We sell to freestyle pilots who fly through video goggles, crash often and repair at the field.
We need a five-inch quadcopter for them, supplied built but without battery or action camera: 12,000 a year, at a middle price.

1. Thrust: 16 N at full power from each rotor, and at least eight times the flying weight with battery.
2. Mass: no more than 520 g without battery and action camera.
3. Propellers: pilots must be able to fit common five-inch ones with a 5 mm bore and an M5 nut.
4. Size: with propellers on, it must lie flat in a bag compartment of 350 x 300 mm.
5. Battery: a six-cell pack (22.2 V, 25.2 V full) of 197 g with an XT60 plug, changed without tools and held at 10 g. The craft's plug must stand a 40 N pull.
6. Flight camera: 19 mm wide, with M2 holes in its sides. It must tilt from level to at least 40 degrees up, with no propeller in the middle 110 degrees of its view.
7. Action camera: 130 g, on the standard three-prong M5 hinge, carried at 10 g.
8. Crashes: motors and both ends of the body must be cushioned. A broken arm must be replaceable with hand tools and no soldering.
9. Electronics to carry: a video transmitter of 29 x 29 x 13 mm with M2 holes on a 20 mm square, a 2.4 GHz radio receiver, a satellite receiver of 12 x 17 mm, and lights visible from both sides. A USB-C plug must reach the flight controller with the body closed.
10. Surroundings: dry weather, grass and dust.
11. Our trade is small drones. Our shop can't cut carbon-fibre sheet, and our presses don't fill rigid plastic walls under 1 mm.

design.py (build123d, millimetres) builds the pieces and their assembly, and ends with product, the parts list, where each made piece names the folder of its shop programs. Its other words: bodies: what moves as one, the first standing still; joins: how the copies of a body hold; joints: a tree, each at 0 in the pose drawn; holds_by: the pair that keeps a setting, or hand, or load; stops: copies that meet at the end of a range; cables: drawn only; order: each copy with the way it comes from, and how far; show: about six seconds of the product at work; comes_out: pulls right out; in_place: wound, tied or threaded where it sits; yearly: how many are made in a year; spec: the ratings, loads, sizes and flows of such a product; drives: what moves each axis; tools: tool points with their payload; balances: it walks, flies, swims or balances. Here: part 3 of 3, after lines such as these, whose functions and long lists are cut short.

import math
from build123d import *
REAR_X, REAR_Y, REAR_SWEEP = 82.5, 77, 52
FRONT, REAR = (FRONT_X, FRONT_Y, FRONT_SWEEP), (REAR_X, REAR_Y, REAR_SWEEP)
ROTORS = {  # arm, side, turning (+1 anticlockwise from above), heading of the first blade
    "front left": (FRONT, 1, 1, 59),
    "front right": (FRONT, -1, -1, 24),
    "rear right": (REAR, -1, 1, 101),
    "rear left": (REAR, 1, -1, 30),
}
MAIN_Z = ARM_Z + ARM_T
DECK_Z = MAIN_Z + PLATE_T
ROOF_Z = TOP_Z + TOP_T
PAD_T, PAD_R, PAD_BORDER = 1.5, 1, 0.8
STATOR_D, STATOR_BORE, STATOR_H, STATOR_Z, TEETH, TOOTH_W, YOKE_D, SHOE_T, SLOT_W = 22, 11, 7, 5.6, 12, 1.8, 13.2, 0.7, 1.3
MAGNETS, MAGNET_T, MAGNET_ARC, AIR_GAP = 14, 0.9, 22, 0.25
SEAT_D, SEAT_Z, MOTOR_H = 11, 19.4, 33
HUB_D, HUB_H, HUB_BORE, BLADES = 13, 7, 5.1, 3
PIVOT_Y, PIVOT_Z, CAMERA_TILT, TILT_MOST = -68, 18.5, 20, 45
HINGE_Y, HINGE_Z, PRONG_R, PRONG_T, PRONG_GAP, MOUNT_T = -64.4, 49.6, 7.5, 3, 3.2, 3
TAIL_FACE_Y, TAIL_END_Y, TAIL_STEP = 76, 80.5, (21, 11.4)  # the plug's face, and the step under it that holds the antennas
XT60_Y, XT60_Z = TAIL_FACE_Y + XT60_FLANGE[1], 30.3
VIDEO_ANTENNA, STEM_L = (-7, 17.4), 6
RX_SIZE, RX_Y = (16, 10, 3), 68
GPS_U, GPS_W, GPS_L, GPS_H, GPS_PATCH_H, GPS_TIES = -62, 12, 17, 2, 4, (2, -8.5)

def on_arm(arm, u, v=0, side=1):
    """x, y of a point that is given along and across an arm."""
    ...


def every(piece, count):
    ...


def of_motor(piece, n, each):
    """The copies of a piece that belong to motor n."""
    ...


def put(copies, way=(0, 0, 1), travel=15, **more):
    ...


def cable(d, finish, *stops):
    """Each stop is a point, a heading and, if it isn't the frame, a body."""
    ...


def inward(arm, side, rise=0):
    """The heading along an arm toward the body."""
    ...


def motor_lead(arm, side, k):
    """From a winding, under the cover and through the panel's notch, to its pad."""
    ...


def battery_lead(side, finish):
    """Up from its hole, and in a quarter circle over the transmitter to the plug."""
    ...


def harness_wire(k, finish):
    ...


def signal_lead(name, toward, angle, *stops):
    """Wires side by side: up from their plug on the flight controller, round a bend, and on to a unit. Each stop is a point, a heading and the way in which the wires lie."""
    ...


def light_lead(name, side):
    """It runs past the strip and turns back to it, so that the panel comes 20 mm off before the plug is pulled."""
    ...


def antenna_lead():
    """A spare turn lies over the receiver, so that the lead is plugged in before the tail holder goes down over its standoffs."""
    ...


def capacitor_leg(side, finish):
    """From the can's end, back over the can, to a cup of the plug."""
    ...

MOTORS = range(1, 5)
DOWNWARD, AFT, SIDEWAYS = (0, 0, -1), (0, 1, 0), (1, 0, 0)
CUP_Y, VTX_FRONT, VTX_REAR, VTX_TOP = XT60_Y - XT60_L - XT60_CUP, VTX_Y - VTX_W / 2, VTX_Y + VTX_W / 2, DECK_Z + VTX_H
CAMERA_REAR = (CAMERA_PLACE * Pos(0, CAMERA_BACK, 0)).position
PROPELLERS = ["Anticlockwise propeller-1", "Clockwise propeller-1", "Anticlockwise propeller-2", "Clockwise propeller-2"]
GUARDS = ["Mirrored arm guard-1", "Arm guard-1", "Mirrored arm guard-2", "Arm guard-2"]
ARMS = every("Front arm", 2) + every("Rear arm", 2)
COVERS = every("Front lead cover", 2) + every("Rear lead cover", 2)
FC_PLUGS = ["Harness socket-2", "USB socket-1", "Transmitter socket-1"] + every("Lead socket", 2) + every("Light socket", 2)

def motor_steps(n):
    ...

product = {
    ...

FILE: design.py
    "joins": [
        *[[nut, "Main plate-1", "press"] for nut in every("Press nut", 6)],
        *[[cover, arm, "glue"] for cover, arm in zip(COVERS, ARMS)],  # double-sided tape, which peels off
        *[[ring, f"Motor base-{n}", "press"] for n in MOTORS for ring in of_motor("Bearing outer ring", n, 2)],
        *[[f"Shaft screw-{n}", f"Shaft-{n}", "glue"] for n in MOTORS],  # threadlocker, as on every screw that goes into metal
        *[[f"Stator core-{n}", f"Motor base-{n}", "glue"] for n in MOTORS],
        *[[f"Shaft-{n}", f"Bell-{n}", "press"] for n in MOTORS],
        *[[f"Flux ring-{n}", f"Bell-{n}", "glue"] for n in MOTORS],
        *[[magnet, f"Flux ring-{n}", "glue"] for n in MOTORS for magnet in of_motor("Magnet", n, MAGNETS)],
        *[[dab, f"Flux ring-{n}", "glue"] for n in MOTORS for dab in of_motor("Balancing putty", n, 2)],
        *[[spacer, GUARDS[n - 1], "press"] for n in MOTORS for spacer in of_motor("Guard spacer", n, 4)],
        *[[grommet, board, "snap"] for kind, board in (("Lower", "Speed controller-1"), ("Upper", "Flight controller-1")) for grommet in every(f"{kind} grommet", 4)],
        ["Harness socket-1", "Speed controller-1", "solder"], *[[socket, "Flight controller-1", "solder"] for socket in FC_PLUGS],
        ["Capacitor-1", "Main plate-1", "glue"], ["Radio receiver-1", "Main plate-1", "glue"], ["Battery pad-1", "Top plate-1", "glue"],  # foam tape
        ["Radio antenna-1", "Tail holder-1", "press"], ["Video antenna-1", "Tail holder-1", "press"],
        ["Light strip-1", "Left side panel-1", "glue"], ["Light strip-2", "Right side panel-1", "glue"],
        *[[f"{side} side panel-1", f"Short standoff-{n}", "snap"] for side, posts in (("Left", (1, 3)), ("Right", (2, 4))) for n in posts],
        ["Outer cable tie-1", "Satellite patch-1", "tie"], ["Outer cable tie-1", "Rear arm-1", "tie"],
        ["Inner cable tie-1", "Satellite receiver-1", "tie"], ["Inner cable tie-1", "Rear arm-1", "tie"],
        ["Front strap-1", "Top plate-1", "tie"], ["Rear strap-1", "Top plate-1", "tie"],  # threaded under the plate, and shut by hook and loop
        *[[screw, "Flight camera-1", "glue"] for screw in every("Camera screw", 2)],  # a locking patch on the thread, in the camera's brass inserts
        ["Camera lens-1", "Flight camera-1", "glue"], ["Thumb nut-1", "Camera mount-1", "press"], ["Thumb knob-1", "Thumb bolt-1", "overmould"],
    ],
    "joints": [
        *[{"name": f"{name} rotor", "type": "hinge", "on": "frame", "moves": f"{name} rotor", "at": [*on_arm(arm, 0, 0, side), MAIN_Z + STATOR_Z], "axis": [0, 0, turning]}
          for name, (arm, side, turning, _) in ROTORS.items()],
        {"name": "camera tilt", "type": "hinge", "on": "frame", "moves": "camera", "at": [0, PIVOT_Y, PIVOT_Z], "axis": [-1, 0, 0], "range": [-CAMERA_TILT, TILT_MOST - CAMERA_TILT],
         "holds_by": ["Flight camera-1", "Left nose cheek-1"]},
        {"name": "thumb screw", "type": "screw", "on": "frame", "moves": "thumb screw", "at": [0, HINGE_Y, HINGE_Z], "axis": [1, 0, 0], "pitch": 0.8,
         "range": [0, 2160], "comes_out": True},
    ],
    "stops": [{"joint": "camera tilt", "at": angle, "between": ["Flight camera-1", "Left nose cheek-1"]} for angle in (-CAMERA_TILT, TILT_MOST - CAMERA_TILT)],
    # 1800 rpm/V is 5.3 mN m an ampere: 25 A rated, 33 A peak; 40,000 rpm without load on 22.2 V
    "drives": [{"joint": f"{name} rotor", "by": [f"Stator core-{n}", f"Magnet-{n * MAGNETS}"], "rated": 0.13, "peak": 0.17, "speed": 240000} for n, name in zip(MOTORS, ROTORS)],
    "tools": [{"on": "Camera mount-1", "at": [0, HINGE_Y, HINGE_Z], "payload_kg": 0.13}],
    "balances": True,
    # Rails
    #   battery: six cells, 22.2 V (25.2 V full), XT60 plug and two 12 AWG leads to the speed controller; 12 A in hover, 60 A steady through the plug, 132 A in bursts; the capacitor lies across the plug
    #     a clamp diode on the speed controller clips the spikes of braking
    #   9 V, 1 A and 5 V, 1 A: two step-down converters of the flight controller, fed through the harness; a diode keeps USB power out of them and off the battery rail
    #   3.3 V, 0.5 A: the flight controller's regulator, for processor, inertial sensor and barometer
    #   USB, 5 V: a TVS array at the socket guards its supply and both data lines
    # Loads and inputs
    #   four motors, 33 A peak: one three-phase bridge each on the speed controller, three 20 AWG leads; no brake and no encoder, comparators find the back-EMF's zero crossings
    #   harness, eight wires: battery, ground, current signal, telemetry, four motor commands
    #   video transmitter: 9 V and a serial port of the flight controller, four-core lead in the first four ways of a six-way plug; it feeds the camera through the coaxial lead
    #   radio and satellite receivers: 5 V and a serial port each, four-core leads; light strips: 5 V and data, three-core leads; each of these five ends in a keyed plug
    #   stop: the radio's arming switch, or a lost signal, stops all four bridges; pulling the XT60 plug isolates the battery
    "cables": [
        *[motor_lead(arm, side, k) for arm, side, _, _ in ROTORS.values() for k in range(3)],
        battery_lead(1, "red rubber"), battery_lead(-1, "black rubber"),
        *[harness_wire(k, f"{colour} plastic") for k, colour in enumerate(("black", "red", "green", "blue", "white", "white", "yellow", "yellow"))],
        capacitor_leg(1, "red plastic"), capacitor_leg(-1, "black plastic"),
        *signal_lead("transmitter", AFT, 90, ((0, 0.5, 33.6), (0, 1, -0.35), SIDEWAYS), ((0, 5.5, 28.5), (0, 0.7, -1), SIDEWAYS), ((0, VTX_FRONT, VTX_TOP - 2), (0, 1, -0.25), SIDEWAYS)),
        *signal_lead("radio", AFT, 135, ((9.4, 13, VTX_TOP + 0.7), (-0.15, 1, -0.05), SIDEWAYS), ((7, 30, VTX_TOP + 0.5), (-0.15, 1, 0), SIDEWAYS), ((5, 44, VTX_TOP + 0.5), AFT, SIDEWAYS),
                     ((6.8, 54.5, 27), (0.2, 1, -0.15), SIDEWAYS), ((7.2, 60, 23.2), (-0.1, 0.55, -1), SIDEWAYS), ((5.8, RX_Y - 4, DECK_Z + RX_SIZE[2]), (-0.1, 0.5, -1), SIDEWAYS)),
        *signal_lead("satellite", AFT, 180, ((-11.6, 6.8, 25), (-0.3, 0.4, -1), (0.8, -1, -0.6)), ((-16.5, 8.4, 20.7), (-1, 0.15, -0.2), (0, -1, 0)), ((-26, 10.5, 18.6), (-1, 0.4, -0.25), (-0.4, -1, 0)),
                     ((*on_arm(REAR, GPS_U + GPS_W / 2 - GPS_L, 0, -1), 15.8), -Vector(inward(REAR, -1, 0.1)), on_arm((0, 0, REAR_SWEEP), 0, -1, -1))),
        *light_lead("left light", 1), *light_lead("right light", -1),
        cable(1.8, "black rubber", ((-7.8, VTX_FRONT, VTX_TOP - 1.5), (0, -1, 0.5)), ((-7, 0, 30.8), (0.1, -1, 0.3)), ((-5.8, -9, 32), (0.05, -1, 0)), ((-5, -36, 32), (0.05, -1, 0)),
              ((-1, -51, 24), (0.2, -0.8, -1)), (tuple(CAMERA_REAR), (0, -1, -0.2), "camera")),
        cable(1.2, "grey plastic", ((-12.5, VTX_REAR, 19), (-0.4, 1, 0)), ((-13.6, 46, 18.4), (0, 1, -0.15)), ((-12.4, 57, 17.2), (0.35, 1, 0)), ((-6.8, 65, 18.2), (0.2, 1, 0)),
              ((VIDEO_ANTENNA[0], TAIL_END_Y - STEM_L, VIDEO_ANTENNA[1]), (0, 1, -0.3))),
        antenna_lead(),
    ],
    "order": [
        *[step for n in MOTORS for step in motor_steps(n)],
        {"group": "speed controller", "steps": [{"put": ["Speed controller-1"]}, put("Harness socket-1"), put(every("Lower grommet", 4))]},
        {"group": "flight controller", "steps": [{"put": ["Flight controller-1"]}, put(FC_PLUGS), put(every("Upper grommet", 4))]},
        {"group": "tail", "steps": [{"put": ["Tail holder-1"]}, put(every("Plug nut", 2)), put("Battery plug-1", (0, 1, 0), 25), put(every("Plug screw", 2), (0, 1, 0)),
                                    put(["Radio antenna-1"] + every("Antenna tip", 2), (0, 1, 0)), put("Video antenna-1", (0, 1, 0))]},
        *[{"group": f"guard {n}", "steps": [{"put": [GUARDS[n - 1]]}, put(of_motor("Guard spacer", n, 4))]} for n in MOTORS],
        {"group": "left panel", "steps": [{"put": ["Left side panel-1"]}, put("Light strip-1", (-1, 0, 0))]},
        {"group": "right panel", "steps": [{"put": ["Right side panel-1"]}, put("Light strip-2", (1, 0, 0))]},
        {"group": "nose", "steps": [{"put": ["Flight camera-1", "Camera lens-1"]}, put("Left nose cheek-1", (1, 0, 0)), put("Right nose cheek-1", (-1, 0, 0)),
                                    put("Camera washer-1", (1, 0, 0)), put("Camera washer-2", (-1, 0, 0)), put("Camera screw-1", (1, 0, 0)), put("Camera screw-2", (-1, 0, 0))]},
        {"group": "mount", "steps": [{"put": ["Camera mount-1"]}, put("Thumb nut-1", (-1, 0, 0))]},
        {"group": "thumb screw", "steps": [{"put": ["Thumb bolt-1"]}, put("Thumb knob-1", (1, 0, 0), 50)]},  # injected round the bolt
        {"put": ["Main plate-1"]}, put(every("Press nut", 6)), put(every("Stack screw", 4), DOWNWARD, 25), put(every("Stack nut", 4), travel=20),
        *[put(arm, DOWNWARD) for arm in ARMS], put("Bottom plate-1", DOWNWARD), put(every("Arm screw", 6), DOWNWARD),
        *[put(f"@guard {n}", DOWNWARD) for n in MOTORS], *[put(f"@motor {n}") for n in MOTORS], put(every("Motor screw", 16), DOWNWARD),
        put("@speed controller", travel=25), *[put(f"Lead sleeve-{n}", inward(arm, side), 8) for n, (arm, side, _, _) in zip(MOTORS, ROTORS.values())],
        put(COVERS), put("@flight controller"), put(every("Nylon nut", 4)),
        put("Video transmitter-1", travel=25), put(every("Transmitter screw", 4), DOWNWARD), put(["Capacitor-1", "Radio receiver-1"], travel=25),
        put(["Satellite receiver-1", "Satellite patch-1", "Patch electrode-1"]), {"put": ["Outer cable tie-1", "Inner cable tie-1"], "in_place": "tied"},
        put(every("Long standoff", 2) + every("Short standoff", 6), travel=30),
        put(["Chin bumper-1", "Tail bumper-1"], DOWNWARD), put(every("Long arm screw", 2) + every("Bumper screw", 6), DOWNWARD, 20), put("@tail", travel=25), put("@nose", travel=35),
        {"put": ["@left panel"], "path": [[10, 0, 0], [0, 0, 30]]}, {"put": ["@right panel"], "path": [[-10, 0, 0], [0, 0, 30]]},  # then the lights are plugged in, from above
        put("Top plate-1"), put(every("Top screw", 4)), put("Battery pad-1"),
        put(["Front buckle-1", "Rear buckle-1"]), {"put": ["Front strap-1", "Rear strap-1"], "in_place": "threaded"},
        put("@mount"), put(every("Mount washer", 4)), put(every("Mount screw", 4)),
        put(PROPELLERS), put(every("Propeller nut", 4)), put("@thumb screw", (1, 0, 0), 25),
    ],
    "show": [
        {"move": {"camera tilt": TILT_MOST - CAMERA_TILT}, "seconds": 0.8},
        {"move": {"camera tilt": -CAMERA_TILT}, "seconds": 0.8},
        {"move": {"camera tilt": 0, **{f"{name} rotor": 360 for name in ROTORS}}, "seconds": 1.2, "steady": True},
        {"move": {f"{name} rotor": 3240 for name in ROTORS}, "seconds": 3.2, "steady": True},
    ],
    "spec": {
        "grams": 420,
        "volts": 25.2, "watts": 3000,
        "loads": [{"on": propeller, "newtons": 16, "way": [0, 0, 1], "at": [*on_arm(arm, 0, 0, side), MAIN_Z + SEAT_Z + HUB_H]}
                  for propeller, (arm, side, _, _) in zip(PROPELLERS, ROTORS.values()) if side > 0]  # full thrust; the right arms are the same pieces
        + [{"on": "Battery pad-1", "newtons": 20, "way": DOWNWARD, "at": [0, 0, ROOF_Z + PAD_T]},  # battery and action camera at 10 g
           {"on": "Camera mount-1", "newtons": 13, "way": DOWNWARD, "at": [0, HINGE_Y, HINGE_Z]},
           {"on": "Battery plug-1", "newtons": 40, "way": [0, 1, 0], "at": [0, XT60_Y, XT60_Z]}],  # pulling the battery's plug
    },
}
